**Background**

We sell water sports gear online, straight to holiday snorkellers and divers. They want a hand-held underwater scooter with two motors that tows one adult, packs in a dive bag and flies with them. Most returns in this class come from leaks, sand and parts broken in the parcel.

**Goals**

- Static pull of 80 N, and 1.5 m/s with one swimmer.
- 30 minutes of mixed use on a charge.
- It runs only while both hands hold it, and cannot start by accident in a bag.
- Let go in sea water, it comes up by itself.
- The battery is changed on a beach with wet hands and no tool, within a minute.
- Weed and sand can be cleared from the intakes without a tool.
- Customers can replace the parts most exposed to knocks at home, from a posted spare.

**Constraints**

- 30,000 a year. Retail price about 500 euros, so at most 160 euros ex works.
- At most 4 kg with battery. Assembled, it fits in 520 × 300 × 270 mm.
- Sea water to 40 m depth.
- The battery comes out for flights and holds at most 160 Wh.
- A 12 mm test finger must not reach a propeller from either end.
- An intake takes a knock of 100 N, and a hand control a squeeze of 100 N. The scooter can be picked up by its top.
- It carries an action camera of 0.2 kg in its diving case on the common mount: three prongs 3 mm thick with 3.2 mm gaps, ends 15 mm round, and an M5 cross screw.

# The design

**What the brief asks in numbers**

At 40 m the sea presses with 0.4 MPa. Each motor owes 40 N of pull. Thirty minutes from a pack under 160 Wh means a mean draw below 320 W. Coming up by itself means displacing more than the whole weight.

**Pull without twisting the swimmer's wrists**

1. *Two ducted propellers of opposite hand, one at each end of a pair of arms.* One central propeller with the same water area needs a duct √2 larger, 153 mm instead of 108, and turns its whole torque, about 1.3 N m, into the hands. It also blows at the swimmer's chest. Two opposite propellers cancel their torques, and the arms between them serve as handles. The span is 465 mm.

2. *Propeller: 86 mm, three blades, 58 mm pitch.* The ring of water between hub and duct is π(44.5² − 23.5²) = 4,490 mm². For 40 N the jet must reach √(40 / (1000 × 0.00449)) = 3.0 m/s. At 3,300 rpm the pitch advances 3.2 m/s, so there is little slip to spare. Tip clearance is about 1.4 mm. Glass-filled PA6 keeps the thin blades stiff.

3. *Direct drive by a flooded outrunner.* The propeller needs an estimated 0.45 N m. At 380 rpm/V the motor gives 60 / (2π × 380) = 0.025 N m per ampere, so 18 A plus losses. It is rated for 0.45 N m and peaks at 0.5. A smaller motor with a gearbox needs a dry housing and a shaft seal that holds 0.4 MPa. That costs more, and a worn seal is a return. Here the windings are potted and water cools them.

4. *Bearings and thrust.* A 5 mm stainless shaft runs in two zirconia 685 bearings, which need no grease or seal. The 40 N passes from rotor cap to front clip, shaft, rear clip and shim to the rear inner ring. Two M3 screws at 11 mm radius drive the propeller with 0.5 / (2 × 0.011) = 23 N each.

**Keeping 0.4 MPa out of as little as possible**

5. *The hull floods.* A dry battery bay needs a hatch about as large as the pack, 59.6 × 147.5 mm. The sea would press on it with 0.4 × 59.6 × 147.5 = 3,500 N, and every beach change would put sand on its seal. So the battery is a sealed pack. Only two plugs, each with a 7.5 × 1.5 mm O-ring, are opened at a change. Plus and minus have separate bores, so trapped water cannot join them.

6. *Pack: three 11 Ah cells, 11.1 V, 122 Wh.* This gives 30 minutes at 244 W. Going up to 160 Wh adds about 0.2 kg of cells, more than the buoyancy can spare. The ABS lid rests on a 3 mm aluminium plate that spans 54 mm: 0.75 × 0.4 × 54² / 3² = 97 MPa, about half its yield. The plate's holes lie near its rear end, which is also supported.

7. *Controller.* The board is buried in heat-conducting resin in a PBT tray under an aluminium plate that the water touches. The resin keeps water out with no air space to crush. The price is that the board cannot be repaired.

**Coming up by itself**

8. *A wing-shaped float above the body.* Sealing the hull for lift brings back the large hatch. A hollow float puts the lift above the weight, so the scooter hangs upright. Its 2.6 mm skin spans at most 32 mm between ribs: 0.4 × 32² / (2 × 2.6²) = 30 MPa at the ribs. ABS yields near 40 MPa, so the cost aim decides for ABS over dearer PC.

9. *One thumb screw holds the float.* Its PC frame slips over the nose, grips a rail on each cheek and is pinned under the chin. Picked up by the float, the scooter loads the frame with 35 N, 107.5 mm behind the pin. The rails, 41 mm behind it, take 35 × 107.5 / 41 = 92 N together. A cracked float is replaced by post. The frame's tip carries the camera prongs.

**Two hands, or no thrust**

10. *A magnet in each trigger, and a potted Hall switch behind it.* A push-rod through a sealed wall wears and leaks. Each switch turns on one of two transistors in series, so letting go of either trigger cuts both motors. The trigger moves 4 mm against 3.8 to 6.7 N, from a spring of 0.72 N/mm preloaded by 5.3 mm.

11. *A slider under each arm is the travel lock.* Pushed 7 mm up the arm, its bolt stands behind the trigger's pin.

**Fingers, weed and sand**

12. *Bayonet guard in front, screwed grille behind.* Seen along the duct, the widest gaps are 6.8 and 5.5 mm. The guard turns 10° and draws out by hand, which also bares the propeller's screws. Four 5 mm holes through propeller and rotor cap let the motor be rinsed.

**Making it at 30,000 a year**

- Injection moulding carries the tooling at this volume. It asks for draft, even walls and partings that follow the arms' slope.
- PC-ABS, painted: both shells with their half arms, duct sleeves, battery cover.
- ABS: float halves, triggers, battery case and lid, chrome-plated inlet rings.
- PC: guards, duct liners, grilles, float frame, nose panel.
- PA6-GF30 propellers, PBT-GF30 tray, acetal locks and latch.
- Inlet ring, guard, liner and grille are the same left and right, which saves four moulds.
- Motor stem and rotor cap: turned aluminium, because the stem's stator and bearing seats, and the cap's magnet seat and bore, must be in line.
- Shaft: turned and ground stainless steel.
- Heat plate and backing plate: stamped aluminium.
- Grips: moulded EPDM. Cable seals: moulded silicone. Gasket and cell pads: die cut. Trigger springs: coiled stainless wire. Circuit boards: FR4, reflow soldered.
- Bought: motors, bearings, cells, Hall switches, magnets, contacts, thermistor, relief valve, O-rings, plugs, resins, thumb screw and fasteners.

**Assembly, leads and service**

1. Draw the leads through their seals, join them to the board, close the tray, fill it with resin and screw it into the lower shell.
2. Build each motor, screw it to its liner and add the propeller. Slide the liner into its sleeve.
3. Feed three phase leads per motor through the liner's hollow strut. Their 4.4 mm pins pass its 4.8 mm gap. Then fit grille, inlet ring and guard.
4. Lay thrusters, locks, triggers and switches in the lower shell, and join the motor plugs inside the arms. Close with the upper shell and eight screws from below.
5. Bond the nose panel and grips.
6. Build the pack on its lid, weld it and pour its resin. Plug it in, and screw the latch on behind it.
7. Bond and screw the float's halves together and screw on the frame. Slip it over the nose, tighten the thumb screw and slide the cover on.

At home the customer can change battery, cover, guard and float by hand, and a propeller with a hex key and fresh thread lock. A motor means opening the shells.

**Check against the brief**

- Pull 80 N: to be tested. It uses the motor's full rated torque and nearly all the pitch, and falls as the pack empties.
- Speed 1.5 m/s: to be tested. At 3,600 rpm the jet is at most 3.48 m/s, which leaves 2 × 4.49 × 3.48 × 1.98 = 62 N; the swimmer's drag must be measured against it.
- 30 minutes: to be tested. The pack lasts just that at a mean of 244 W, with no reserve. Standing pull takes 2 × 0.45 × 346 = 311 W at the shafts alone, which empties the pack in under 24 minutes. If mixed use averages over 244 W, pack and float must grow.
- Both hands: met by the series circuit. Travel lock: to be tested, since a hard squeeze still moves the magnet an estimated 1.2 mm of the 2.25 that switches.
- Comes up in the sea: to be tested. An estimated 3.5 litres lifts 3.59 kg against 3.5 kg. In fresh water it is only about neutral, and a camera takes from the margin what it weighs under water. If 0.09 kg doesn't cover that and the scatter in mass, the float must be enlarged.
- Battery change: no tool, met. One minute: to be tested; air shut in the plugs pushes back.
- Intakes cleared by hand: met. Having no shaft seal lets sand into the 0.4 mm motor gap and the open bearings. This stays open: their life is to be tested in sandy water, and the rotor needs a labyrinth if it is short.
- Home spares: met for float, guard and cover; missed for inlet rings and duct sleeves, which are bonded together and clamped in the arms. Before release, the rings must be screwed to the sleeves instead, with room for the screws to be worked out; a sleeve can then be changed by opening the shells, parting its motor's three plugs and a fourth for the guard switch asked for below, and moving liner and switch across.
- Mass: met, 3.5 kg of 4. Size: met, 465 × 262 × 236 mm in 520 × 300 × 270.
- 40 m: to be tested at 0.4 MPa, the float above all, since ABS creeps. Its creep at 30 MPa must be worked out first, and the ribs set closer if it is too much.
- Battery 122 Wh of 160, removable: met. Above 100 Wh the airline must approve it, and the pack has yet to pass UN 38.3.
- Test finger of 12 mm: met at both ends, by gaps of 6.8 and 5.5 mm, while the guard is in place; nothing stops the motors from running without it. Before release, a switch at each guard must keep both motors dead until both guards are locked in. The model doesn't have these changes yet: its inlet rings are still bonded to the sleeves, and it has no guard switches.
- Knock of 100 N: to be tested. Six spokes share it at about 40 MPa if the guard's rim holds their ends; PC yields near 60. On the middle of one spoke it makes 100 × 21.6 / (8 × 4.5) = 60 MPa, so the spokes must be deeper.
- Squeeze of 100 N and lifting by the top: to be tested, once the stresses are worked out in the trigger's stop and locked pin, and in frame and rails.
- Camera mount: met at the roots of the gaps, missed at the screw, which clamps the prongs together. Draft opens the gaps to 3.4 mm there and thins the middle prong to 2.8; they must be cored without draft.
- Parcel: to be tested. A box that holds the float apart has yet to be designed and dropped.
- 160 euros: not costed, which is due before tooling. Direct drive, the open shaft, the ABS float and the shared duct pieces serve it.

design.py (build123d, millimetres) builds the pieces and their assembly, and ends with product, the parts list, where each made piece names the folder of its shop programs. Its other words: bodies: what moves as one, the first standing still; joins: how the copies of a body hold; joints: a tree, each at 0 in the pose drawn; holds_by: the pair that keeps a setting, or hand, or load; stops: copies that meet at the end of a range; followers: pushed along until they touch; springs: their two ends; cables: drawn only; order: each copy with the way it comes from, and how far; show: about six seconds of the product at work; in_place: wound, tied or threaded where it sits; limbs: a latch, tab or flap that bends as part of its piece; carries: the load of its use; yearly: how many are made in a year; spec: the ratings, loads, sizes and flows of such a product; drives: what moves each axis; tools: tool points with their payload; balances: it walks, flies, swims or balances. Part 1 of 3:

FILE: design.py
"""Hand-held underwater scooter with two ducted propellers, a belly battery and a wing float."""

import math
from bisect import bisect
from functools import cache
from itertools import accumulate

from build123d import *


# The nose points to -y, the inlet rims lie at y = 0, and the ducts rest on the floor.
SPAN = 465
DUCT_R = 54
DUCT_X = SPAN / 2 - DUCT_R
WALL = 2.8
LEAN = math.tan(math.radians(0.75))  # draft on ribs, bosses and bores
END_LEAN = math.tan(math.radians(2))  # draft at the ends of the sculpted shells
PLAY = 0.15  # a side, between mouldings
BOND, SEAM_GAP = 0.1, 0.08  # glue line, and the line that shows between two shells

# Thread-forming screws of 2.9 and 2.2, and their bosses
PILOT, CLEAR, WELL, BOSS, WELL_BOSS, SEAT, COLLAR = 2.3, 3.5, 6.2, 6.4, 9.6, 2.5, 1.5
COLLAR_PLAY, WIDE_PILOT = 0.3, 2.45  # the wide pilot is for PC and glass-filled PBT
SMALL_PILOT, SMALL_CLEAR, SMALL_BOSS, SMALL_HEAD = 1.85, 2.7, 4.6, (4.2, 1.8)

# Hull: rows of y, half width, top and bottom
HULL = [(-51, 6, 90, 81.5), (-50.6, 16, 98, 80), (-49.5, 26, 106, 77.5), (-47, 33, 116, 74.5), (-42, 37.5, 128, 69), (-35, 40.5, 137.5, 63.5),
        (-25, 42.5, 143.5, 59.5), (-10, 43.5, 147, 57.5), (15, 44, 148, 56.5), (60, 44, 148, 56.5), (100, 42, 147, 57), (127, 38.5, 145.5, 59.5),
        (150, 33.5, 143, 67), (166, 26.5, 141, 79), (176, 16.5, 138, 93), (179.5, 7, 133, 104)]
CROWN = [(0, 0), (0.006, 0.35), (0.02, 0.72), (0.06, 0.9), (0.2, 0.97), (0.5, 1.01)]  # poles of a section, as shares of its width and height
BELLY = [(0, 0), (0.006, 0.25), (0.022, 0.58), (0.09, 0.865), (0.28, 0.99), (0.5, 1.005)]
CROWN_WALL, COVER_WALL = 3, 2.3
SEAM_Z = 116.5  # between the upper and the lower shell
COVER_Z = 85  # between the lower shell and the battery cover; the upper seam dives to it at the nose
DIVE = (-44, 8)  # y over which it dives
TAIL_Z = 113
COVER_EDGE = [(-38, 25, 0), (260, 25, 0), (260, TAIL_Z, 0), (126, TAIL_Z, 20), (98, COVER_Z, 20), (-34, COVER_Z, 4)]  # y, z, radius
THUMB_PAD, THUMB_PAD_DEEP = [(0, -8, 1), (-11.5, -29.5, 1), (11.5, -29.5, 1)], 0.5  # the arrow under the cover, which points the way that it slides off
GRIP_RIBS = [(-26.5, 15), (-23, 11.5), (-19.5, 8), (-16, 4.5)]  # y and length of the thumb ribs in it
CHIN_SCREW, ARM_SCREW = (27, -40), (112.5, 66)
SIDE_SCREW, TAIL_SCREW = (36, 38), (14, 152)
COVER_SLIDE, HOOKS_Y = 4.5, (-8, 74)  # the cover slides ahead until its hooks' toes lie over the shell's ledge
HOOK_X, HOOK_LONG, HOOK_TOE, HOOK_TOP = (33.6, 35.8), 7, 3.9, COVER_Z + 7.5
DETENT_D, DETENT, DETENT_Y = 2, 0.6, (3.5, 5)  # a ridge on each hook clicks past one in its slot; 20 N in all
CRADLES_Y, CRADLE_X, CRADLE_PLAY = (-21, 106), 12, 0.2  # ribs in the cover under the pack's four corners
DRAIN, DRAIN_D = (7, 92), 3  # in the cover's floor
VENTS_X, VENT_Y, VENT_D = (-5, 0, 5), 124, 2.5  # let the air out of the crown, so that water covers the heat plate
RAIL_X, RAIL_Y, RAIL_Z, RAIL_THICK, RAIL_PLAY = (43, 45.4), (-9, 4), 136, 3, 0.25  # on each cheek; the frame's jaws slide over it

# Nose panel
PANEL_THICK = 1.4
PANEL_FRONT = [(0, 86.5, 60), (27.5, 88, 19), (37.5, 160, 0)]  # x, z, radius
PANEL_PLAN = [(38, -70, 0), (38, 0, 100), (16, 119, 14)]  # x, y, radius
GATE_POCKET = (2.5, 0.6)  # half width and depth; in the rear wall of the panel's recess, it takes the stub of the panel's gate
RIDGE, RIDGE_Z = [(-28, 10), (-14, 19.5), (5, 22), (80, 21.5), (104, 19.5), (115, 13)], 129.5  # y and radius of the crest, and its axis
RIDGE_VENTS_Y = (-16, 102)  # holes in the shell under both ends of the crest: the room between them floods and drains

# Arms
ARM_ANGLE = 38
ARM_SLOPE = math.tan(math.radians(ARM_ANGLE))
ARM_ROOT, ARM_END = 47, 124
ARM_FOOT = ARM_ROOT + (SEAM_Z - DUCT_R) / ARM_SLOPE  # where the seam reaches the duct's middle
ARM_Y, ARM_WIDE, ARM_HIGH, ARM_CORNER = 73, 42, 35.5, 16.5  # the height is measured upright
ARM_COS, ARM_SIN = math.cos(math.radians(ARM_ANGLE)), math.sin(math.radians(ARM_ANGLE))
ARM_BLEND = [(34, 5.5), (40, 4.4), (44, 1.3), (ARM_ROOT, 0)]  # x and flare, where it flows into the hull
DUCT_BLEND = [(ARM_END, 0), (ARM_END + 2, 0.6), (ARM_END + 5, 2.2), (ARM_END + 13, 6)]  # x and flare, where it flows into the duct
GRIP_X, GRIP_Y, GRIP_DEEP = (57, 118), 75, 1.3
SPIGOT_X, SPIGOT_WALL, SPIGOT_TAPER = 90, 2.7, 0.55  # the duct's spigot, a closed tube in the arm
SPIGOT_EYES = [(1, 1.8, 13, 3.5), (-1, -15.3, -0.1, 5)]  # for the upper and the lower shell's boss: side, ends up the arm, half width

# Triggers
TRIGGER_X, TRIGGER_HALF, TRIGGER_FACE = (47.5, 69.5), 10.7, 42
BEZEL_Y, BEZEL_WALL, BEZEL_HALF = 51, 2.5, 15.3
TRAVEL, TRIGGER_WALL, FLANGE, FLANGE_HALF = 4, 1.8, 2, 12.1
STOP_Y = BEZEL_Y + BEZEL_WALL + FLANGE + TRAVEL
SPRING_X, SPRING_D, SPRING_WIRE, SPRING_COILS, SPRING_FREE = sum(TRIGGER_X) / 2, 7, 0.6, 6, 22
TRIGGER_BACK = BEZEL_Y + BEZEL_WALL + FLANGE
SPRING_Y = TRIGGER_FACE + TRIGGER_WALL
SPRING_FITTED = STOP_Y + 1 - SPRING_Y
HALL_X, HALL_D, HALL_LONG, HALL_Y = 52.5, 6, 10, STOP_Y + 1.7
MAGNET_D, MAGNET_LONG = 4, 3
GUIDE_D, CRADLE_Y = 3.2, 65.8  # the trigger's pin runs in the stop wall and in the rib that cradles the switch

# Trigger locks: a slider under each arm. Its own x runs up the arm and its z square to it, from the arm's centre line.
LOCK_X, LOCK_Y, LOCK_TRAVEL = 75, 71, 7
LOCK_BUTTON, LOCK_BODY_HALF, LOCK_PROUD = (-16, -8), 2.4, 1.2
LOCK_HALF, LOCK_RUNNER, LOCK_PLATE, LOCK_PLAY = 4, (-25, 3.3), 2, 0.2  # the runner covers the slot, between two ribs
LOCK_FLOOR = WALL - ARM_COS * ARM_HIGH / 2
LOCK_SEAT = LOCK_FLOOR + 0.03
LOCK_PADS, LOCK_TOP, TRACK_Z, TRACK_X = [(-17.5, -14.3), (0.5, 3)], 0, 0.25, (67.5, 89)  # a pad on each side of the button runs under the upper shell's track
LEAF_THICK, LEAF_DROP, BUMP_X, BUMP, BUMP_FLANK = 1.4, 0.4, -12.1, 0.7, math.tan(math.radians(35))  # a leaf clicks into a notch of the track at each end, by 3.5 N
BOLT_END, BOLT_HALF, BOLT_BACK = 15.8, 1.8, (4, 8.5)  # pushed up the arm, the bolt stands between the trigger's pin and a buttress of each shell
GUIDE_END = LOCK_Y - LOCK_BODY_HALF - 0.3  # locked, the magnet comes 1.2 nearer under a full grip, and the switch needs 2.25

# Action camera prongs, with an M5 screw and a DIN 1587 nut: under the chin and at the frame's tip
PRONG, PRONG_GAP, PRONG_HOLE, NUT_AF, NUT_BOSS = 3, 3.2, 5.3, 8, 3.3
PRONG_HALF = 1.5 * PRONG + PRONG_GAP
LUG_EYE, LUG_R, LUG_BOSS_R = (-43.5, 58), 6.5, 6
CAMERA_EYE, CAMERA_R = (-75, 68), 7.5
BLOCK_FRONT = -63

# Float: rows of x, front, rear, seam height at y = 0, and the heights of top and bottom from the seam
FLOAT = [(0, -25.5, 103, 205.5, 23, 19), (30, -22.5, 104, 201.3, 23, 18.5), (55, -17.5, 111, 194.2, 23.5, 18), (70, -14, 126, 189.4, 24, 18),
         (88, -9, 146, 183.4, 25, 18), (120, 1.5, 149, 172.4, 25, 17.5), (158, 15, 141, 159.2, 24, 16), (185, 25.5, 121, 149.7, 21, 13.5),
         (205, 34, 97, 142.6, 17.5, 11), (216, 40, 78, 138.7, 14, 8.5), (220, 45, 68, 137.3, 11, 7), (221.5, 51, 60, 136.8, 7, 5)]
FLOAT_TOP = [(0, 0), (0.002, 0.18), (0.005, 0.34), (0.008, 0.38), (0.025, 0.44), (0.18, 0.78), (0.55, 1.02), (0.88, 1.02), (0.975, 0.88), (0.995, 0.45), (1, 0)]  # a crease runs over the front band
FLOAT_BOTTOM = [(0, 0), (0.003, 0.35), (0.035, 0.78), (0.09, 1), (0.14, 1), (0.2, 1), (0.5, 1), (0.8, 1), (0.88, 1), (0.97, 0.85), (0.995, 0.4), (1, 0)]
FLOAT_PITCH = math.tan(math.radians(5))
FLOAT_WALL, FLOAT_RIB = 2.6, 1.3
TONGUE, TONGUE_HIGH = 1.3, 1.3  # how far inside the skin the bottom's tongue lies, and how high it stands; it is bonded in the top's rebate
FLOAT_SCREWS = [(0, -9), (79, 5), (139, 24), (194, 46), (0, 88), (106, 130), (164, 116)]
FLOAT_RIBS_X = (16, 44, 69, 94, 122, 151, 179, 203)  # against 4 bar of water
FLOAT_SPARS = [(27.5, (-122, -35, 0, 35, 122)), (64, (-203, -35, 0, 35, 203)), (102, (-179, -69)), (102, (69, 179))]  # y, and the way in x; they keep the ribs from buckling

# Float frame: half outlines of x, z and corner radius, and side profiles of y, z on the centre line
FRAME_OUTER = [(0, 71.5, 150), (42, 75.5, 28), (61, 108, 70), (65.5, 145, 100), (65.5, 183, 0), (0, 200, 0)]
FRAME_WINDOW = [(0, 84, 100), (39, 88, 12), (45.5, 109, 60), (46, 151.5, 7), (15, 152.5, 12), (0, 157.5, 12)]
FRAME_SLOT = [(0, 166.5, 60), (51, 159, 4), (51, 168.5, 4), (0, 180.5, 80)]
FRAME_FRONT = [(-56.5, 64), (-56, 78), (-53.5, 90), (-45.5, 105), (-32, 125), (-17, 147), (-5, 165), (20, 202)]
FRAME_REAR = [(-51.5, 20), (-51.5, 86), (-40, 96), (-19, 116), (11, 145), (36, 171), (38, 240)]
FRAME_SWEEP, FRAME_REACH = 21, 110  # the profiles stand back by the one at an x of the other
FRAME_WALL = 2.5
FRAME_SCREWS = [(58.2, 20), (58.2, 35)]

# Thruster, about its own z, which runs aft from the inlet rim; its x points to the arm. Profiles are radius and z.
RING_END, SLEEVE_END, DUCT_END = 14.5, 109, 115
RIM_R, RIM_THICK = 48, 1.2
SLEEVE_SKIN = [(DUCT_R, RING_END), (53.5, 48), (52.1, 78), (50.9, 98), (49.6, SLEEVE_END)]
SLEEVE_MOUTH, SLEEVE_SHOULDER = 52, 22
SLEEVE_BORE = [(50.9, SLEEVE_SHOULDER), (48.6, 95), (47.2, SLEEVE_END)]
SKIRT_R, LUGS_X, LUG_WIDE, LUG_Z, LUG_TIP = 47.3, (-14.5, 22), 5.5, (11.5, RING_END), 45.9  # four lugs of the inlet ring hold the guard as a bayonet
GUARD_TURN, TONGUE_HALF, SLIT, SLIT_Z = 10, 3.5, 1.2, 6.5  # turned so far by its spokes, against 1.2 N m of two tongues, it draws out
CLICK, CLICK_Z, CLICK_HALF = 0.4, (14.9, 17.5), 1.2  # the ridge on each tongue, and half of its notch in the ring
SPOKES, SPOKE_WIDE, SPOKE_DEEP, WIRE, WIRE_DEEP = 6, 2, 4.4, 1.8, 4
GUARD_CONE, GUARD_RINGS, DOME_R = [(22.5, 11.8), (46.3, 4.8)], (31.5, 38.5), 18.5
OUTLET_CONE, OUTLET_RINGS = [(22.3, 105.5), (43.6, 112.3)], (29.7, 36)
LINER_START, LINER_END, LINER_BORE, LINER_WALL = 19, 103, (44.5, 43.6), 2.2
POD_R, POD_Z, POD_FLOOR, STRUT_GAP = 23, 70, 3, 4.8  # the motor's pins pass through the strut
POD_SCREW_R, POD_SCREW_ANGLES = 15, (90, 180, 270)
KEY_WIDE, KEY_Z, LINER_PLAY = 3, 17, 0.4
PROP_R, HUB_R, HUB_START, HUB_END, WEB_Z, WEB = 43, 23.5, 16.5, 68.5, 24, 3
BLADES, BLADE_ARC, BLADE_PITCH, BLADE_Z = 3, 75, 58, 28.5
PROP_SCREW_R = 11

# Flooded outrunner motor
CAP_Z = WEB_Z + WEB
CAP_THICK, CAP_FLANGE, CAP_PILOT, ROTOR_D, ROTOR_SEAT, ROTOR_END = 6, 1.5, 12, 42, 39, 62
FLUSH_D, FLUSH_R, FLUSH_ANGLES = 5, 14, (30, 150, 210, 330)  # holes through propeller and cap: water runs through the motor, and rinses it
STATOR_D, STATOR_BORE, STACK, AIR_GAP, SLOTS = 35, 16, (38, 58), 0.4, 12
STEM_START, STEM_END, STEM_FLANGE, STEM_D, STEM_SHOULDER, STEM_BORE, STEM_PILOT = 34, 72, 6, 40, 19, 9.5, 16
BEARING_BORE, BEARING_D, BEARING_WIDE = 5, 11, 5  # ISO 15 size 685
BALL_D = 1.6
SHAFT_D = BEARING_BORE - 0.01  # g6: it slips through both inner rings, so that no force of assembly passes the balls
CLIP_GROOVE, CLIP_THICK, GROOVE_WIDE = 4, 0.7, 0.75  # DIN 6799
SHIM_D, SHIM_THICK, SHAFT_TIP, WASHER_THICK = 7, 0.5, 2.5, 0.5
SHAFT_START, SHAFT_END = WEB_Z - SHAFT_TIP, STEM_END + SHIM_THICK + SHAFT_TIP
MOTOR_SCREW_R, LEAD_R, LEAD_HOLE, LEAD_BUSH = 14.5, 14.2, 9, 7.1

# Battery, bay and latch
# At 40 m the sea presses with 0.4 MPa. The walls bear on resin and cells, the floor on its ribs, and the lid on an aluminium plate that lies on a ledge of the case:
# the plate sags 0.35 at 100 MPa, the ribs take up to 17 MPa, and the weld 9 to 16.
PACK_HALF, PACK_Y, PACK_Z, PACK_WALL, PACK_CORNER = 29.8, (-30.9, 116.6), (67.5, 118.4), 2.8, 4.5
FLOOR_THICK, LID_THICK, BACKING_THICK, LEDGE, BACKING_CUT = 2.4, 2, 3, 1, 6
PACK_FLOOR, PACK_RIM = PACK_Z[0] + FLOOR_THICK, PACK_Z[1] - LID_THICK
LEDGE_Z = PACK_RIM - BACKING_THICK
FLOOR_RIBS_Y, FLOOR_RIB, FLOOR_RIB_EDGE = [-11 + 5.5 * k for k in range(21)], 1.7, [(12, 5.4), (20, 3.4), (25.4, 0)]  # x and depth
DIRECTOR, DIRECTOR_WIDE, FLASH = 0.4, 0.6, (0.18, 0.9)  # ultrasound melts a ridge under the lid's edge; its flash runs into the gap round the plate
PACK_NOSE, PACK_NOSE_Z = 4.5, 99  # the ribs at its rear end, on which the latch bears
CELL_WIDE, CELL_LONG, CELL_THICK, CELL_Y = 52, 128, 13, -26.6
PAD_THICK = 1.5  # soft foam on each cell: cells that grow by 8% squeeze it to a third
CELLS_Z = [PACK_FLOOR + CELL_THICK / 2 + k * (CELL_THICK + PAD_THICK) for k in range(3)]
TAB_X, TAB, TAB_SLOT = 16, (10, 0.3), (11.2, 1)  # the cells' tabs pass through slots in the protection board
SENSOR_X, SENSOR_Z, SENSOR, SENSOR_PITCH, SENSOR_HOLE = -16, CELLS_Z[1] + CELL_THICK / 2, (3.6, 25, 0.5), 1.8, 0.9  # a film thermistor on the middle cell
VALVE, VALVE_D, VALVE_STEM, VALVE_DEEP = (19.5, 106), 8, 2.2, 0.8  # gas from a cell lifts this umbrella valve; the sea presses it shut
BAY_PLAY, BAY_WALL, BAY_TOP = 0.45, 2, 119
GUTTER_Y, ROOF_DRAIN, ROOF_DRAIN_D = (95, 117), (20, -20), 5  # the roof is open round the sockets: on its back, the bay drains past them into the crown
PLUG_Y, PLUG_D, PLUG_BORE, PLUG_TOP, CONTACT_X = 106, 9.9, 10.1, 124.6, 6  # each contact has a plug, a seal and a room of its own, so that no water joins plus and minus
PLUG_SEAL, PLUG_CORD, GROOVE_D, GROOVE_Z = 7.5, 1.5, 7.7, (121.4, 123.5)  # O-rings 7.5 x 1.5, squeezed by 20%
PLUG_LEAD, PLUG_ROOM, PLUG_COLLAR, COLLAR_Z = 1.1, 2, 14.1, PACK_Z[1] + 0.3  # the air shut in pushes back with 15 N; the collar stands 2.5 proud in the gutter
PIN_D, PIN_TAIL, PIN_HOLE, PIN_REACH, SOCKET_D, SOCKET_LONG = 4, 3, 3.2, 9, 5.5, 16  # round 4 mm contacts
SOCKET_TOP, SLEEVE_D = 119.4, 8.8  # the sockets lie sunk; they are bonded in two sleeves of the lid first, which then carry the board
SLEEVE_SLOT, VALVE_HOLE = SLEEVE_D + 0.4, 7  # in the backing plate
BOARD_THICK = 1.6
GUARD_BOARD, GUARD_BOARD_Y, GUARD_BOARD_Z = (50, 38), PLUG_Y + SOCKET_D / 2 + BOARD_THICK, CELLS_Z[1]  # the sockets are soldered along its front face
SLEEVE_Z = GUARD_BOARD_Z + GUARD_BOARD[1] / 2
LATCH_Y, LATCH_THICK, LATCH_HUB, LATCH_REACH, LATCH_HALF, LATCH_LEAD = PACK_Y[1] + 14, 3, 2, 13.5, 7.2, 1.2
FRICTION_BORE, FRICTION_CORD, FRICTION_GAP = 6, 1.5, 1.25  # an O-ring 6 x 1.5 brakes the latch
LATCH_WASHER, LATCH_END = (3.7, 11, 0.8), PACK_NOSE_Z - LATCH_THICK - LATCH_HUB - 0.1  # DIN 9021 M3.5; the latch seats on it

# Controller
TRAY_HALF, TRAY_Y, TRAY_Z, TRAY_WALL, TRAY_FLOOR = 28, (7, 119.4), (BAY_TOP + BAY_WALL + 0.2, 134.8), 4, 2.8
TRAY_SCREWS = [(30.6, y) for y in (18, 59, 102)]
PEGS_Y, PEG_D = (16, 88), 4  # two pegs set the tray in the bay's roof, the front one in a slot
PLATE_SCREWS, PLATE_THICK = [(17, 1), (17, 126)], 2.5
GASKET, GASKET_SQUEEZED, GASKET_INSETS = 2, 1.55, (-0.2, TRAY_WALL - 1.05)
BOARD, BOARD_Y, BOARD_GAP = (46, 100), 63, 2.1
FILL_Y, FILL_D, FILL_LONG = (13.5, 112.5), 3, 3  # the resin goes in by one M3 hole of the plate until it stands in the other; two sealing screws shut them while it is wet
BOARD_Z, PLATE_TOP = TRAY_Z[1] - BOARD_GAP, TRAY_Z[1] + PLATE_THICK
BOARD_SCREWS, BULK_CAPS, BULK_CAN = [(19, 17), (19, 109)], [(4.9, 69), (17.3, 33.2)], (8.2, 6.3)
PHASE_Y, PHASE_X, HALL_LEAD_Y, HALL_PLUG_X, HALL_PLUG = (78, 84.5, 91), 11, 71.5, 19, (4.4, 5.2, 2.9)
PORT_HALF, PORT_Y, PORT_Z, PORT_FLOOR = 12.8, (HALL_LEAD_Y + PHASE_Y[2]) / 2, 128.2, 124.9  # a notch in each wall, open to the top
PORT_TONGUE, PORT_GROOVE, PORT_SQUEEZE, PORT_LEAN = 1.5, 1.2, 0.5, math.tan(math.radians(4))
TONGUE_FREE, LEAD_GRIP = 1.9, 0.8  # the groove squeezes the seal's tongue by 21%, and its holes are so much of their leads
PHASE_WIRE, HALL_WIRE = 2.2, 2  # 16 AWG and three thin cores; in polyurethane, to which the resin bonds
LEADS_Y, LEAD_PITCH = 82.9, 2.4
MOTOR_PLUGS, MOTOR_PLUG_X = [(80.6, 3.4), (80.6, -3.4), (86.5, 0)], 76  # one for each phase: y, and height over the arm's centre line
MOTOR_PLUG, MOTOR_PIN = (5.6, 18), (4.4, 8)  # across and long: the controller's half, and what shows of the motor's


def both(points):
    """The right side's points, and their twins on the left."""
    return [(side * p[0], *p[1:]) for p in points for side in ((-1, 1) if p[0] else (1,))]


def eased(rows, count=300):
    """Rows at even steps, on curves that pass through the given ones and never overshoot them."""
    steps = [math.hypot(b[0] - a[0], max(abs(v - u) for u, v in zip(a[1:], b[1:]))) for a, b in zip(rows, rows[1:])]
    rates = [[(v - u) / h for u, v in zip(a, b)] for a, b, h in zip(rows, rows[1:], steps)]
    slopes = [rates[0], *([2 * p * q / (p + q) if p * q > 0 else 0 for p, q in zip(a, b)] for a, b in zip(rates, rates[1:])), rates[-1]]
    run, out = [0, *accumulate(steps)], []
    for i in range(count + 1):
        k = min(bisect(run, run[-1] * i / count), len(steps)) - 1
        h, t = steps[k], (run[-1] * i / count - run[k]) / steps[k]
        out.append([(1 + 2 * t) * (1 - t) ** 2 * a + t * (1 - t) ** 2 * h * p + t * t * (3 - 2 * t) * b + t * t * (t - 1) * h * q
                    for a, b, p, q in zip(rows[k], rows[k + 1], slopes[k], slopes[k + 1])])
    return out


def row_at(rows, s):
    k = min(max(bisect(rows, s, key=lambda r: r[0]), 1), len(rows) - 1)
    a, b = rows[k - 1], rows[k]
    return [u + (v - u) * (s - a[0]) / (b[0] - a[0]) for u, v in zip(a, b)]


def shrunk(rows, wall, count):
    """Stations along close rows, moved in by wall: how far along each is (-1 to 1), where, its left and right, and the rows within wall of it."""
    first, last = rows[0][0], rows[-1][0]
    for k in range(count + 1):
        along = 2 * (rows[round(k * (len(rows) - 1) / count)][0] - first) / (last - first) - 1
        s = (first + last) / 2 + along * ((last - first) / 2 - wall)
        ball = [(row_at(rows, s + wall * math.sin(a * math.pi / 24)), wall * math.cos(a * math.pi / 24)) for a in range(-12, 13)]
        yield along, s, max(r[1] + w for r, w in ball), min(r[2] - w for r, w in ball), ball


def half_skin(rows, poles, side, wall, place, count):
    """A smooth solid above (side 1) or below (-1) a seam, through close rows of station, left, right, seam and crest; wall shrinks it all round."""
    knots, wires = [0] * 3 + [k / (len(poles) - 3) for k in range(len(poles) - 2)] + [1] * 3, []
    for along, s, left, right, ball in shrunk(rows, wall, count):
        crest = side * min(side * r[4] - w for r, w in ball)
        base = row_at(rows, s)[3] - side * (1 + 0.2 * wall)  # the solid reaches past the seam, and is trimmed there
        points = [place(s - along * END_LEAN * v * abs(crest - base), left + u * (right - left), base + v * (crest - base)) for u, v in poles]
        wires.append(Wire([Edge.make_bspline(points, knots, 3), Edge.make_line(points[-1], points[0])]))
    return Solid.make_loft(wires)


def seam_z(y):
    """Height of the seam between the shells along the hull."""
    t = min(max((y - DIVE[0]) / (DIVE[1] - DIVE[0]), 0), 1)
    return COVER_Z + (SEAM_Z - COVER_Z) * t * t * (3 - 2 * t)


def arm_z(x):
    """Height of that seam along the arms."""
    return SEAM_Z - (min(max(abs(x), ARM_ROOT), ARM_FOOT) - ARM_ROOT) * ARM_SLOPE


@cache
def hull(side, wall=0.0):
    rows = [(y, -half, half, seam_z(y), top if side > 0 else bottom) for y, half, top, bottom in eased(HULL)]
    poles = CROWN if side > 0 else BELLY
    return half_skin(rows, poles + [(1 - u, v) for u, v in poles[-2::-1]], side, wall, lambda y, x, z: (x, y, z), 50)


@cache
def float_rows():
    return eased(sorted(both(FLOAT)))


@cache
def wing(side, wall=0.0):
    rows = [(x, front, rear, seam, seam + (top if side > 0 else -bottom)) for x, front, rear, seam, top, bottom in float_rows()]
    return half_skin(rows, FLOAT_TOP if side > 0 else FLOAT_BOTTOM, side, wall, lambda x, y, z: (x, y, z + y * FLOAT_PITCH), 60)


def outline(corners, inset=0.0):
    """A closed line through corners of x, y and radius, which run anticlockwise, moved inward by inset."""
    points, arcs = [Vector(c[0], c[1]) for c in corners], []
    for k, here in enumerate(points):
        come, go = (here - points[k - 1]).normalized(), (points[(k + 1) % len(points)] - here).normalized()
        turn = math.atan2(come.cross(go).Z, come.dot(go))
        inward = Vector(0, 0, 1).cross(come + go).normalized()
        here += inward * inset / math.cos(turn / 2)
        r = math.copysign(max(corners[k][2] - math.copysign(1, turn) * inset, 0.3), turn) if corners[k][2] else 0
        leg = r * math.tan(turn / 2)
        arcs.append((here - come * leg, here + inward * r * (1 / math.cos(turn / 2) - 1), here + go * leg))
    edges = []
    for k, corner in enumerate(corners):
        if corner[2]:
            edges.append(Edge.make_three_point_arc(*arcs[k]))
        edges.append(Edge.make_line(arcs[k][2], arcs[(k + 1) % len(arcs)][0]))
    return Wire(edges)


def drafted(corners, start, end, inset=0.0, lean=LEAN, plane=Plane.XY):
    """A prism over an outline that narrows from start to end by its draft."""
    return Solid.make_loft([plane.offset(z) * outline(corners, inset + lean * abs(z - start)) for z in (start, end)], ruled=True)


def mirrored(half):
    """A whole outline from its right half."""
    return half + [(-x, y, r) for x, y, r in half[::-1] if x]


def oblong(x0, x1, y0, y1, r=0):
    return [(x0, y0, r), (x1, y0, r), (x1, y1, r), (x0, y1, r)]


def along_y(corners, start, end, inset=0.0, lean=0.0):
    """The same prism over an outline in x and z."""
    return drafted(corners, -start, -end, inset, lean, Plane.XZ)


def along_x(corners, start, end, inset=0.0, lean=0.0):
    """The same prism over an outline in y and z."""
    return drafted(corners, start, end, inset, lean, Plane.YZ)


def pair(*solids):
    """What stands on the right, and its mirror image on the left."""
    return [*solids, *(s.mirror(Plane.YZ) for s in solids)]


def post(x, y, root, tip, d, lean=LEAN):
    """An upright boss or core pin, d across at its tip."""
    plane, long = Plane((x, y, root), z_dir=(0, 0, tip - root)), abs(tip - root)
    return Solid.make_cone(d / 2 + lean * long, d / 2, long, plane) if lean else Solid.make_cylinder(d / 2, long, plane)


def pilot(x, y, mouth, floor, d=PILOT):
    """The cored hole of a thread-forming screw, with its lead-in."""
    way = math.copysign(1, floor - mouth)
    return post(x, y, mouth, floor, d - 2 * LEAN * abs(floor - mouth)).fuse(post(x, y, mouth - 0.1 * way, mouth + 0.4 * way, d - 0.2, 1))


def rib(way, thick, high):
    """A drafted wall whose free edge follows a way of points, and which grows toward its root, high above it."""
    across, grow = Vector(0, 0, 1).cross(Vector(way[-1]) - Vector(way[0])).normalized(), LEAN * abs(high)
    edge, root, sections = across * thick / 2, across * (thick / 2 + grow), []
    for k, p in enumerate(map(Vector, way)):
        foot = p + Vector(0, 0, high) + across.cross(Vector(0, 0, 1)) * grow * ((k == len(way) - 1) - (k == 0))
        sections.append(Wire.make_polygon([p - edge, p + edge, foot + root, foot - root]))
    return Solid.make_loft(sections, ruled=True)


def heights(solid, x, y):
    """Where an upright line meets a solid: lowest and highest."""
    found = [point.Z for point, _ in solid.find_intersection_points(Axis((x, y, 0), (0, 0, 1)))]
    return min(found), max(found)


def polar(r, angle):
    return r * math.cos(math.radians(angle)), r * math.sin(math.radians(angle))


# Hull and arms


@cache
def under_seam(lift=0.0):
    """All that lies under the seam between the shells."""
    (y0, y1), third = DIVE, (DIVE[1] - DIVE[0]) / 3
    with BuildPart() as part:
        with BuildSketch(Plane.YZ):
            with BuildLine():
                Bezier((y0, COVER_Z), (y0 + third, COVER_Z), (y1 - third, SEAM_Z), (y1, SEAM_Z))
                Polyline((y1, SEAM_Z), (260, SEAM_Z), (260, -60), (-130, -60), (-130, COVER_Z), (y0, COVER_Z))
            make_face()
        extrude(amount=300, both=True)
        add(along_y(mirrored([(300, -60, 0), (300, DUCT_R, 0), (ARM_FOOT, DUCT_R, 0), (ARM_ROOT, SEAM_Z, 0)]), -130, 260), mode=Mode.INTERSECT)
    return part.solid().translate((0, 0, lift))


def over(solid):
    """The rest of the space above a parting."""
    return Solid.make_box(560, 360, 290, Plane((-280, -120, -20))).cut(solid)


def cover_zone(grow=0.0, half=45.5):
    """The space that belongs to the battery cover."""
    return along_x(COVER_EDGE, -half, half, -grow)


def arm_line(x):
    return SEAM_Z - (x - ARM_ROOT) * ARM_SLOPE


def arm(stations, wall=0.0):
    """The right arm's oval through stations of x and flare, shrunk by wall."""
    rise = wall / ARM_COS
    with BuildPart() as part:
        for x, flare in stations:
            with BuildSketch(Plane.YZ.offset(x)), Locations((ARM_Y, arm_z(x))):
                RectangleRounded(ARM_WIDE + 2 * (flare - wall), ARM_HIGH + 2 * (flare - rise), ARM_CORNER + flare - rise)
        loft(ruled=len(stations) == 2)
    return part.solid()


def slant(x0, x1, half, r=0):
    """An outline in x and z that slopes with the right arm."""
    return [(x0, arm_line(x0) - half, r), (x1, arm_line(x1) - half, r), (x1, arm_line(x1) + half, r), (x0, arm_line(x0) + half, r)]


def arm_outside():
    """The right arm with the trigger's bezel."""
    with BuildPart() as part:
        add(along_y(slant(37, TRIGGER_X[1] + 3.2, BEZEL_HALF, 4), BEZEL_Y, ARM_Y))
        fillet(part.faces().sort_by(Axis.Y)[0].edges(), 1.8)
        add([arm(ARM_BLEND), arm([(ARM_ROOT, 0), (ARM_END, 0)])])
    return part.solid()


def lock_track():
    """The rib of the upper shell that holds the right slider down, with a notch for each end of its travel."""
    deep, wide = BUMP + 0.1, (BUMP + 0.1) / BUMP_FLANK
    notches = [across_arm(1, LOCK_X, LOCK_Y).from_local_coords((BUMP_X + shift + dx, 0, TRACK_Z + dz)) for shift in (LOCK_TRAVEL, 0) for dx, dz in ((wide, 0), (0, deep), (-wide, 0))]
    start, end = (Vector(x, LOCK_Y, arm_line(x) + TRACK_Z / ARM_COS) for x in TRACK_X)
    return rib([start, *notches, end], 2, 20)


def bolt_buttress(side):
    """Stands behind the right lock's bolt, in line with the trigger's pin."""
    front, high = LOCK_Y + LOCK_BODY_HALF + LOCK_PLAY, 16 * side
    sections = [Wire.make_polygon([(x, y, arm_line(x) + dz) for x, y, _ in oblong(SPRING_X - half, SPRING_X + half, front - grow, front + deep)])
                for dz, half, grow, deep in ((0.2 * side, 1.2, 0, BOLT_BACK[0]), (high, 1.4, 0.15, BOLT_BACK[1]))]
    return Solid.make_loft(sections, ruled=True)


def arm_inside(side):
    """The right arm's hollow, less the walls that stop the trigger, cradle the Hall switch and guide the lock."""
    def along_arm(start, end, y, height, thick):
        return rib([(x, y, arm_line(x) + height) for x in (start, end)], thick, 18 * side)

    with BuildPart() as room:
        add([arm(ARM_BLEND, WALL), arm([(ARM_ROOT, 0), (SPIGOT_X - 0.5, 0)], WALL), arm([(SPIGOT_X - 1, -SPIGOT_TAPER), (ARM_END + 1, 0)], WALL)])
        add(along_y(slant(37.5, TRIGGER_X[1] + 0.6, FLANGE_HALF + 0.3, 1.5), BEZEL_Y + BEZEL_WALL, ARM_Y))
        add([along_arm(ARM_ROOT, TRIGGER_X[1] + 2.5, STOP_Y + 1.4, -side, 2.5), along_arm(ARM_ROOT, HALL_X - 1.6, HALL_Y + HALL_LONG + 0.8, -side, 2.2),
             along_arm(ARM_ROOT, SPRING_X + 4.5 if side > 0 else LOCK_X + 8, CRADLE_Y, -side, 1.7), bolt_buttress(side)], mode=Mode.SUBTRACT)
        add(lock_track() if side > 0 else along_arm(SPRING_X + 4.5, LOCK_X + 8, 2 * LOCK_Y - CRADLE_Y, -6, 1.7), mode=Mode.SUBTRACT)
    return room.solid()


def trigger_ways():
    """The window of the right trigger, the way of its pin, and the seats of its spring and switch."""
    def seat(x, d, start, end):
        return along_y(slant(x - d / 2, x + d / 2, d / 2 / ARM_COS, 0.8), start, end)
    return [along_y(slant(*TRIGGER_X, TRIGGER_HALF, 2.5), BEZEL_Y - 4, BEZEL_Y + BEZEL_WALL + 1, -0.25),
            seat(SPRING_X, SPRING_D + 0.5, STOP_Y - 1, SPRING_Y + SPRING_FITTED), seat(HALL_X, HALL_D + 0.05, HALL_Y, HALL_Y + HALL_LONG),
            seat(SPRING_X, GUIDE_D + 0.6, STOP_Y, CRADLE_Y + 2)]


def across_arm(side, x, y):
    """A plane on an arm's centre line, with its x up the arm and its z square to it."""
    return Plane((side * x, y, arm_line(x)), x_dir=(-side * ARM_COS, 0, ARM_SIN), z_dir=(side * ARM_SIN, 0, ARM_COS))


def lock_slot():
    """The plan of the right lock's slot; its ends are the slider's stops."""
    start = LOCK_X - (LOCK_BUTTON[1] + LOCK_TRAVEL) * ARM_COS + (LOCK_FLOOR - WALL) * ARM_SIN
    end = LOCK_X - LOCK_BUTTON[0] * ARM_COS + LOCK_FLOOR * ARM_SIN
    return oblong(start - 0.02, end + 0.02, LOCK_Y - LOCK_BODY_HALF - LOCK_PLAY, LOCK_Y + LOCK_BODY_HALF + LOCK_PLAY, 1)


def grip_zone(inset=0.0):
    return drafted(oblong(*GRIP_X, GRIP_Y, 110, 7), 30, 140, inset, 0)


def grip_recess():
    return grip_zone().cut(arm([(GRIP_X[0] - 3, 0), (GRIP_X[1] + 3, 0)], GRIP_DEEP + BOND))


def panel_zone(inset=0.0):
    return along_y(mirrored(PANEL_FRONT), -65, 130, inset) & drafted(mirrored(PANEL_PLAN), 80, 158, inset, 0)


def shell_screws():
    """Where the bosses of the two shells meet."""
    return [(x, y, min(seam_z(y), arm_z(x)) + 0.5) for x, y in both([CHIN_SCREW, SIDE_SCREW, TAIL_SCREW, ARM_SCREW])]


def upper_boss(x, y, z, high=45):
    return post(x, y, z + high, z, BOSS)


def lower_boss(x, y, z, deep=40):
    return post(x, y, z - deep, z + COLLAR, WELL_BOSS - 0.2)


def screw_well(x, y, z, deep=40):
    """The recess of a screw's head, its hole, and the collar that takes the other shell's boss."""
    return [post(x, y, z - deep, z - SEAT, WELL), post(x, y, z - SEAT - 1, z + 1, CLEAR, 0), post(x, y, z + COLLAR + 1, z, BOSS + 2 * COLLAR_PLAY)]


def bay(grow=0.0):
    """The battery bay, which opens downward."""
    return drafted(oblong(-PACK_HALF, PACK_HALF, PACK_Y[0], PACK_Y[1] + PACK_NOSE, 3), BAY_TOP + grow, 80, -BAY_PLAY - grow, -LEAN)


def roof_openings(grow=0.0, low=BAY_TOP - 1, high=BAY_TOP + BAY_WALL + 1):
    """The gutter round the sockets, the drains in front, and the holes of the tray's pegs."""
    r = PEG_D / 2 + 0.1
    plans = [oblong(-PACK_HALF, PACK_HALF, *GUTTER_Y, 2), oblong(-r, r, PEGS_Y[0] - r - 0.5, PEGS_Y[0] + r + 0.5, r - 0.05)]
    return [*(drafted(plan, low, high, -grow, 0) for plan in plans), *(post(x, y, low, high, d + 2 * grow, 0) for x, y, d in both([(0, PEGS_Y[1], 2 * r), (*ROOF_DRAIN, ROOF_DRAIN_D)]))]


def rail():
    """The right cheek's rail, pointed to lead the frame on."""
    (front, rear), half = RAIL_Y, RAIL_THICK / 2
    corners = [(front, RAIL_Z - 0.6, 0), (front + 2.5, RAIL_Z - half, 0), (rear, RAIL_Z - half, 0), (rear, RAIL_Z + half, 0), (front + 2.5, RAIL_Z + half, 0), (front, RAIL_Z + 0.6, 0)]
    return along_x(corners, RAIL_X[0] - 4, RAIL_X[1], -5 * LEAN, LEAN)


def hook_slots():
    """The right side's slots for the cover's hooks, each with its ridge."""
    wall = HOOK_X[1] + DETENT + 0.1
    return [drafted(oblong(HOOK_X[0] - 0.8, wall, y - 0.4, y + HOOK_LONG + COVER_SLIDE + 0.3), COVER_Z - 1, COVER_Z + WALL + 0.3, 0, 0)
            .cut(post(wall + DETENT_D / 2 - DETENT, y + DETENT_Y[1], COVER_Z - 2, HOOK_TOP, DETENT_D, 0)) for y in HOOKS_Y]


def prong_pin(eye, start, end):
    return Solid.make_cylinder(PRONG_HOLE / 2, end - start, Plane((start, *eye), z_dir=(1, 0, 0)))


def nut_pocket(eye, end):
    """The hexagon that holds a domed nut, from the left prong outward."""
    corners = [(eye[0] + y, eye[1] + z, 0) for y, z in (polar((NUT_AF + BOND) / math.sqrt(3), 60 * k + 30) for k in range(6))]
    return along_x(corners, -PRONG_HALF, end)


# Float and frame


def float_z(x, y):
    """Height of the float's seam."""
    return row_at(float_rows(), x)[3] + y * FLOAT_PITCH


@cache
def under_float_seam(lift=0.0):
    tip, y = FLOAT[-1][0], -125
    points = [(x, y, float_z(x, y) + lift) for x in (k * (tip + 8) / 20 for k in range(-20, 21))]
    ends = [Vector(points[-1]), Vector(300, y, points[-1][2]), Vector(300, y, -40), Vector(-300, y, -40), Vector(-300, y, points[0][2]), Vector(points[0])]
    rim = Wire([Edge.make_spline([Vector(p) for p in points]), *(Edge.make_line(a, b) for a, b in zip(ends, ends[1:]))])
    return Solid.extrude(Face(rim), Vector(0, 380, 380 * FLOAT_PITCH))


def float_screws():
    return [(x, y, float_z(x, y)) for x, y in both(FLOAT_SCREWS)]


def float_inside(side):
    """The hollow of a float half, less its ribs."""
    with BuildPart() as room:
        add(wing(side, FLOAT_WALL))
        add([rib([(x, y, float_z(x, y) - 2.5 * side) for y in (-35, 160)], FLOAT_RIB, 32 * side) for (x,) in both([(x,) for x in FLOAT_RIBS_X])], mode=Mode.SUBTRACT)
        add([rib([(x, y, float_z(x, y) - 3.5 * side) for x in way], FLOAT_RIB, 34 * side) for y, way in FLOAT_SPARS], mode=Mode.SUBTRACT)
    return room.part


def frame_prism(half, inset, way):
    """A prism along y over a frame outline, true to size at y = 0; way 1 narrows to the front."""
    return along_y(mirrored(half), 60, -70, inset - way * 90 * LEAN, way * 1.5 * LEAN)


def behind(profile, shift=0.0, curve=Polyline):
    """All that lies behind a side profile of the frame, which sweeps back toward the sides."""
    with BuildPart() as part:
        for x in (-FRAME_REACH, 0, FRAME_REACH):
            with BuildSketch(Plane.YZ.offset(x)):
                with BuildLine():
                    points = [(y + shift + FRAME_SWEEP * abs(x) / FRAME_REACH, z) for y, z in profile]
                    curve(points)
                    Polyline(points[-1], (120, points[-1][1]), (120, points[0][1]), points[0])
                make_face()
        loft()
    return part.solid()


@cache
def frame_screws():
    """The seats of the screws that hold the float on the frame."""
    return [(x, y, heights(wing(-1), abs(x), y)[0] - 3.8) for x, y in both(FRAME_SCREWS)]


# Thruster


def on_cone(cone, r):
    return row_at(cone, r)[1]


def grille(cone, rings):
    """Spokes and streamlined rings on a cone."""
    ((r0, z0), (r1, z1)), tip = cone, 0.3 * SPOKE_WIDE
    with BuildPart() as spoke:
        with BuildSketch(Plane.YZ.offset(r0)), Locations((0, z0)):
            Polygon(*((side * y, z) for side in (1, -1) for y, z in ((tip, -side * SPOKE_DEEP / 2), (SPOKE_WIDE / 2, 0), (tip, side * SPOKE_DEEP / 2))), align=None)
        extrude(amount=math.hypot(r1 - r0, z1 - z0), dir=Vector(r1 - r0, 0, z1 - z0).normalized())
    with BuildPart() as part:
        with PolarLocations(0, SPOKES):
            add(spoke.part)
        with BuildSketch(Plane.YZ), Locations(*((r, on_cone(cone, r)) for r in rings)):
            Ellipse(WIRE / 2, WIRE_DEEP / 2)
        revolve(axis=Axis.Z)
    return part.part


def dome_arc(r, foot, tip):
    """The meridian of a spherical cap, from its rim to the axis."""
    high = tip - foot
    return RadiusArc((r, foot), (0, tip), -(r * r + high * high) / (2 * high))


def helix_z(angle):
    """The middle of a blade, at an angle from its centre line."""
    return BLADE_Z + BLADE_PITCH * angle / 360


def blade_line(r, z=None):
    """Edges round the axis that rise along each blade's middle and fall back between blades; level, if z is given."""
    edges, half = [], BLADE_ARC / 2 + 1
    for centre in range(0, 360, 360 // BLADES):
        for start, end, rise in ((-half, half, 1), (half, 360 / BLADES - half, -1)):
            steps = [k / 12 for k in range(13)]
            points = [Vector(*polar(r, centre + start + t * (end - start)), z or helix_z(rise * half * (2 * t - 1))) for t in steps]
            edges.append(Edge.make_spline(points, parameters=steps))
    return edges


def spigot_bore(start=SPIGOT_X - 3):
    """The way for the leads through the right sleeve's spigot; its core draws out along the arm."""
    sections = []
    for x in (start, ARM_FOOT + 12):
        wall = WALL + SPIGOT_WALL + LEAN * (x - (SPIGOT_X + ARM_END) / 2)
        half, high = ARM_WIDE / 2 - wall, ARM_HIGH / 2 - wall / ARM_COS
        sections.append(Plane.YZ.offset(x) * outline(oblong(ARM_Y - half, ARM_Y + half, arm_line(x) - high, arm_line(x) + high, ARM_CORNER - wall / ARM_COS)))
    return Solid.make_loft(sections, ruled=True)


def spigot_eyes():
    """The holes by which the bosses of both shells pin the right spigot; they lie square to the arm."""
    return [drafted(oblong(start, end, -half, half, half - 0.2), side * 15, 0, -6 * LEAN, LEAN, across_arm(1, *ARM_SCREW)) for side, start, end, half in SPIGOT_EYES]


def port_outline(y, z, grow, top):
    """A notch for the leads about y and z, which widens toward its top."""
    half, floor = PORT_HALF + grow, z + PORT_FLOOR - PORT_Z - grow
    flare = PORT_LEAN * (top - floor)
    return [(y - half, floor, 3 + grow), (y + half, floor, 3 + grow), (y + half + flare, top, 0), (y - half - flare, top, 0)]


def tray_port():
    """The right wall's notch, and the groove that takes the seal's tongue."""
    middle, top = TRAY_HALF - TRAY_WALL / 2, TRAY_Z[1] + 1
    return [along_x(port_outline(PORT_Y, PORT_Z, grow, top), middle - half, middle + half) for grow, half in ((0, TRAY_WALL / 2 + 1), (PORT_GROOVE, PORT_TONGUE / 2))]


# The body's pieces


def make_upper_shell():
    panel_end = PANEL_PLAN[-1][1]
    gate_pocket = drafted(oblong(-GATE_POCKET[0], GATE_POCKET[0], panel_end - 3, panel_end + GATE_POCKET[1], 0.5), 140, 150, 0, 0)
    with BuildPart() as waste:
        add(hull(1, CROWN_WALL))
        add(pair(arm_inside(1)))
        add(under_seam(SEAM_GAP))
        add([upper_boss(*at) for at in shell_screws()], mode=Mode.SUBTRACT)
    with BuildPart() as shell:
        add(hull(1))
        add(panel_zone().fuse(gate_pocket).cut(hull(1, PANEL_THICK + BOND)), mode=Mode.SUBTRACT)
        add(pair(arm_outside().cut(grip_recess()), rail()))
        add([post(x, y, z + 2, z - 1, BOSS + 0.4, 0) for x, y, z in shell_screws()])  # stock for the bosses' ends
        add(waste.part, mode=Mode.SUBTRACT)
        add(pair(*trigger_ways()), mode=Mode.SUBTRACT)
        add([post(x, VENT_Y, RAIL_Z, RAIL_Z + 15, VENT_D, 0) for x in VENTS_X], mode=Mode.SUBTRACT)
        add([post(0, y, RAIL_Z, RAIL_Z + 15, VENT_D, 0) for y in RIDGE_VENTS_Y], mode=Mode.SUBTRACT)
        for x, y, z in shell_screws():
            roof = z + 12 if abs(x) > ARM_ROOT else min(heights(hull(1, CROWN_WALL), x + dx, y + dy)[1] for dx, dy in (polar(PILOT / 2, a) for a in (0, 180, 270)))
            add(pilot(x, y, z, min(roof, z + 24)), mode=Mode.SUBTRACT)
    return shell.part

def make_lower_shell():
    lug_y, lug_z = LUG_EYE
    with BuildPart() as lug:
        add(along_x([(lug_y - LUG_R, lug_z - LUG_R, LUG_R - 0.1), (lug_y + LUG_R, lug_z - LUG_R, LUG_R - 0.1), (lug_y + LUG_R + 0.4, COVER_Z - 2, 0),
                     (lug_y - LUG_R - 0.4, COVER_Z - 2, 0)], -PRONG_HALF - 1, PRONG_HALF + 1))
        add(drafted(oblong(-PRONG_HALF, PRONG_HALF, -60, -30), lug_z - 8, COVER_Z, 8 * LEAN, -LEAN), mode=Mode.INTERSECT)
        add(pair(drafted(oblong(PRONG / 2, PRONG / 2 + PRONG_GAP, -60, -30), lug_z - 8, COVER_Z, -8 * LEAN)), mode=Mode.SUBTRACT)
        with BuildSketch(Plane.YZ.offset(1 - PRONG_HALF)), Locations(LUG_EYE):  # the nut's boss
            Circle(LUG_BOSS_R)
        extrude(amount=-NUT_BOSS - 1, taper=1)
    with BuildPart() as waste:
        add(hull(-1, WALL))
        add(cover_zone(WALL), mode=Mode.SUBTRACT)
        add(pair(arm_inside(-1)))
        add(over(under_seam()))
        add(bay(BAY_WALL), mode=Mode.SUBTRACT)
        add([lower_boss(*at) for at in shell_screws()], mode=Mode.SUBTRACT)
        add(pair(rib([(x, SIDE_SCREW[1], SEAM_Z - 0.5) for x in (SIDE_SCREW[0], 45)], 5, -34)), mode=Mode.SUBTRACT)  # ties the side bosses to the wall
        add([post(x, y, TAIL_Z - 4, TRAY_Z[1], BOSS) for x, y in both(PLATE_SCREWS)], mode=Mode.SUBTRACT)
    with BuildPart() as shell:
        add(hull(-1))
        add(lug.part)
        add(pair(arm_outside().cut(grip_recess())))
        add(over(under_seam(0.5)) & Solid.make_box(84, 220, 60, Plane((-42, -48, 80))))  # stock for what rises past the seam
        add(waste.part, mode=Mode.SUBTRACT)
        add(cover_zone(), mode=Mode.SUBTRACT)
        add(bay(), mode=Mode.SUBTRACT)
        add(post(0, LATCH_Y, TAIL_Z + 1, PACK_NOSE_Z, WELL_BOSS))
        add(post(0, LATCH_Y, PACK_NOSE_Z + 1, LATCH_END, FRICTION_BORE))
        add(pilot(0, LATCH_Y, LATCH_END, PACK_NOSE_Z + 7), mode=Mode.SUBTRACT)
        add(post(0, LATCH_Y, SEAM_Z + 1, PACK_NOSE_Z + 9, 5.5), mode=Mode.SUBTRACT)  # cores the latch post
        add(roof_openings(), mode=Mode.SUBTRACT)
        add(pair(*trigger_ways(), *hook_slots()), mode=Mode.SUBTRACT)
        add(pair(drafted(lock_slot(), DUCT_R, SEAM_Z, 0, 0)), mode=Mode.SUBTRACT)
        for at in shell_screws():
            add(screw_well(*at), mode=Mode.SUBTRACT)
        add([pilot(x, y, TRAY_Z[1], BAY_TOP + BAY_WALL if y < PLUG_Y else TAIL_Z + 1.5) for x, y in both(PLATE_SCREWS)], mode=Mode.SUBTRACT)
        add([prong_pin(LUG_EYE, -15, 15), nut_pocket(LUG_EYE, -15)], mode=Mode.SUBTRACT)
    return shell.part


def make_battery_cover():
    middle, ledge = sum(HOOK_X) / 2, COVER_Z + WALL + 0.1
    ridges = [post(HOOK_X[1] + DETENT - DETENT_D / 2, y + DETENT_Y[0], PACK_Z[0], ledge + 0.5, DETENT_D, LEAN * 2 / 3) for y in HOOKS_Y]
    with BuildPart() as room:
        add(hull(-1, COVER_WALL))
        add(pair(*(rib([(middle, y + dy, COVER_Z + 1) for dy in (-HOOK_TOE, HOOK_LONG)], HOOK_X[1] - HOOK_X[0], -22) for y in HOOKS_Y), *ridges), mode=Mode.SUBTRACT)  # the hooks' blades
        add(pair(*(rib([(x, y, PACK_Z[0] - CRADLE_PLAY) for x in (CRADLE_X, PACK_HALF + 3)], 1.4, -14) for y in CRADLES_Y)), mode=Mode.SUBTRACT)
    with BuildPart() as arrow:
        add(drafted(THUMB_PAD, 50, 70, 0, 0))
        add([drafted(oblong(-long / 2, long / 2, y - 0.8, y + 0.8, 0.5), 49, 71, 0, 0) for y, long in GRIP_RIBS], mode=Mode.SUBTRACT)
        add(hull(-1).translate((0, 0, THUMB_PAD_DEEP)), mode=Mode.SUBTRACT)
    with BuildPart() as cover:
        add(hull(-1))
        add([room.part, arrow.part], mode=Mode.SUBTRACT)
        add(cover_zone(), mode=Mode.INTERSECT)
        add([post(x, y, 50, 63, DRAIN_D, 0) for x, y in both([DRAIN])], mode=Mode.SUBTRACT)
        hook = [(0, COVER_Z), (HOOK_LONG, COVER_Z), (HOOK_LONG, HOOK_TOP - 1), (HOOK_LONG - 1, HOOK_TOP), (1 - HOOK_TOE, HOOK_TOP), (-HOOK_TOE, HOOK_TOP - 1),
                (-HOOK_TOE, ledge + 0.5), (1 - HOOK_TOE, ledge), (0, ledge)]
        add(pair(*(along_x([(y + dy, z, 0) for dy, z in hook], *HOOK_X) for y in HOOKS_Y)))
        add(pair(*((ridge & Solid.make_box(50, 150, 10, Plane((0, -40, COVER_Z)))).solid() for ridge in ridges)))
    return cover.part


def crest(inset):
    with BuildPart() as part:
        with BuildSketch(Plane.XY.offset(RIDGE_Z)):
            with BuildLine():
                points = [(r - inset, y) for y, r in RIDGE]
                Spline(points)
                Polyline(points[-1], (0, RIDGE[-1][0]), (0, RIDGE[0][0]), points[0])
            make_face()
        revolve(axis=Axis((0, 0, RIDGE_Z), (0, -1, 0)), revolution_arc=180)
    return part.part


def make_nose_panel():
    with BuildPart() as panel:
        add(hull(1))
        add(crest(0))
        add(hull(1, PANEL_THICK).fuse(crest(1.8)), mode=Mode.SUBTRACT)
        add(panel_zone(PLAY), mode=Mode.INTERSECT)
    return panel.part


def make_right_grip():
    """The half that lies in the upper shell; turned over, it is the lower shell's."""
    stations = [(GRIP_X[0] - 3, 0), (GRIP_X[1] + 3, 0)]
    with BuildPart() as grip:
        add(arm(stations, -0.3))
        add(arm(stations, GRIP_DEEP), mode=Mode.SUBTRACT)
        add(grip_zone(BOND), mode=Mode.INTERSECT)
        add(under_seam(PLAY), mode=Mode.SUBTRACT)
    return grip.part


def mirror_image(part):
    with BuildPart() as image:
        add(part)
        mirror(about=Plane.YZ, mode=Mode.REPLACE)
    return image.part


def make_left_grip():
    return mirror_image(make_right_grip())


def make_right_trigger():
    back, cap = TRIGGER_BACK, slant(*TRIGGER_X, TRIGGER_HALF, 2.5)
    with BuildPart() as trigger:
        add(along_y(cap, back, TRIGGER_FACE, 0, 1.5 * LEAN))
        fillet(trigger.faces().sort_by(Axis.Y)[0].edges(), 2)
        add(along_y(slant(TRIGGER_X[0] - 0.3, TRIGGER_X[1] + 0.3, FLANGE_HALF, 1.5), back - FLANGE, back))
        add(along_y(cap, back, SPRING_Y, TRIGGER_WALL, 1.5 * LEAN), mode=Mode.SUBTRACT)
        holder, guide = (Location((x, 0, arm_line(x)), (-90, 0, 0)) for x in (HALL_X, SPRING_X))
        add(holder * post(0, 0, SPRING_Y - 0.5, back - 0.3, MAGNET_D + 2.4))
        add(holder * rib([(dx, 0, back - 0.3) for dx in (TRIGGER_X[0] + 1 - HALL_X, 0)], 4, SPRING_Y - back))
        add(holder * post(0, 0, back, SPRING_Y, MAGNET_D - 1.3), mode=Mode.SUBTRACT)
        add(guide * post(0, 0, SPRING_Y - 0.5, GUIDE_END, GUIDE_D, 0.7 * LEAN))  # meets the lock's bolt
        for angle in (0, 90):  # crossed ribs centre the spring
            add(guide * rib([(*polar(way * (SPRING_D / 2 - SPRING_WIRE - 0.5), angle), back - 0.3) for way in (-1, 1)], 1, SPRING_Y - back))
        with BuildSketch(Plane.XZ.offset(-back)), Locations((HALL_X, arm_line(HALL_X))):
            Circle((MAGNET_D + BOND) / 2)
        extrude(amount=MAGNET_LONG + 0.3, mode=Mode.SUBTRACT)
    return trigger.part


def make_left_trigger():
    return mirror_image(make_right_trigger())


def make_trigger_lock():
    """A side profile, the same on both faces: button, runner, two pads with the leaf between them, and the bolt."""
    (start, end), ((tail, rear), (root, front)), deck = LOCK_BUTTON, LOCK_PADS, LOCK_SEAT + LOCK_PLATE + 1.2
    face, leaf, peak = LOCK_FLOOR - WALL - LOCK_PROUD, LOCK_TOP - LEAF_DROP, TRACK_Z + BUMP
    tip, foot = rear + 1.1, (peak - leaf) / BUMP_FLANK
    body = [(tail, LOCK_SEAT + 1, 0), (front, LOCK_SEAT + 1, 0), (BOLT_END - 5.5, -5, 2), (BOLT_END - 3, -BOLT_HALF, 1), (BOLT_END, -BOLT_HALF, 0.5), (BOLT_END, BOLT_HALF, 0.5),
            (BOLT_END - 4.2, BOLT_HALF, 1), (BOLT_END - 7.6, -2.7, 2), (front, deck + 2, 0.5), (front, LOCK_TOP, 0.5), (root, LOCK_TOP, 0), (root - 1, leaf, 0), (BUMP_X + foot, leaf, 0),
            (BUMP_X, peak, 0), (tip, peak - (BUMP_X - tip) * BUMP_FLANK, 0), (tip, leaf - LEAF_THICK, 0), (root, leaf - LEAF_THICK, 0.8), (root, deck, 0.8), (rear, deck, 0.8),
            (rear, LOCK_TOP, 0.5), (tail, LOCK_TOP, 0.5)]
    with BuildPart() as button:
        add(drafted(oblong(start, end, -LOCK_BODY_HALF, LOCK_BODY_HALF, 1.2), face, LOCK_SEAT + 0.5, 0, 0))
        add(along_y(oblong(start + 2, end - 2, face + 2.2, LOCK_SEAT - 0.3, 0.5), -LOCK_HALF, LOCK_HALF), mode=Mode.SUBTRACT)
        with Locations(((start + end) / 2, 0, face)), GridLocations(2, 0, 3, 1):  # for the finger
            Box(1, 2 * LOCK_HALF, 0.8, mode=Mode.SUBTRACT)
    with BuildPart() as lock:
        add([along_y(oblong(*LOCK_RUNNER, LOCK_SEAT, LOCK_SEAT + LOCK_PLATE, 0.5), 0, way * LOCK_HALF, 0, LEAN) for way in (-1, 1)])
        add([along_y(body, -LOCK_BODY_HALF, LOCK_BODY_HALF), button.part])
    return lock.part


def make_trigger_spring():
    with BuildPart() as spring:
        with BuildSketch():
            Circle(SPRING_D / 2)
            Circle(SPRING_D / 2 - SPRING_WIRE, mode=Mode.SUBTRACT)
        extrude(amount=SPRING_FITTED)
    return spring.part


# The float's pieces


def make_float_top():
    with BuildPart() as waste:
        add(float_inside(1))
        add(under_float_seam(SEAM_GAP))
        add(wing(1, TONGUE - BOND) & under_float_seam(TONGUE_HIGH + BOND))  # the rebate
        add([upper_boss(*at, 30) for at in float_screws()], mode=Mode.SUBTRACT)
    with BuildPart() as shell:
        add(wing(1))
        add([post(x, y, z + 2, z - 1, BOSS + 0.4, 0) for x, y, z in float_screws()])  # stock for the bosses' ends
        add(waste.part, mode=Mode.SUBTRACT)
        add([pilot(x, y, z, heights(wing(1, FLOAT_WALL), x, y)[1] - 0.5) for x, y, z in float_screws()], mode=Mode.SUBTRACT)
    return shell.part
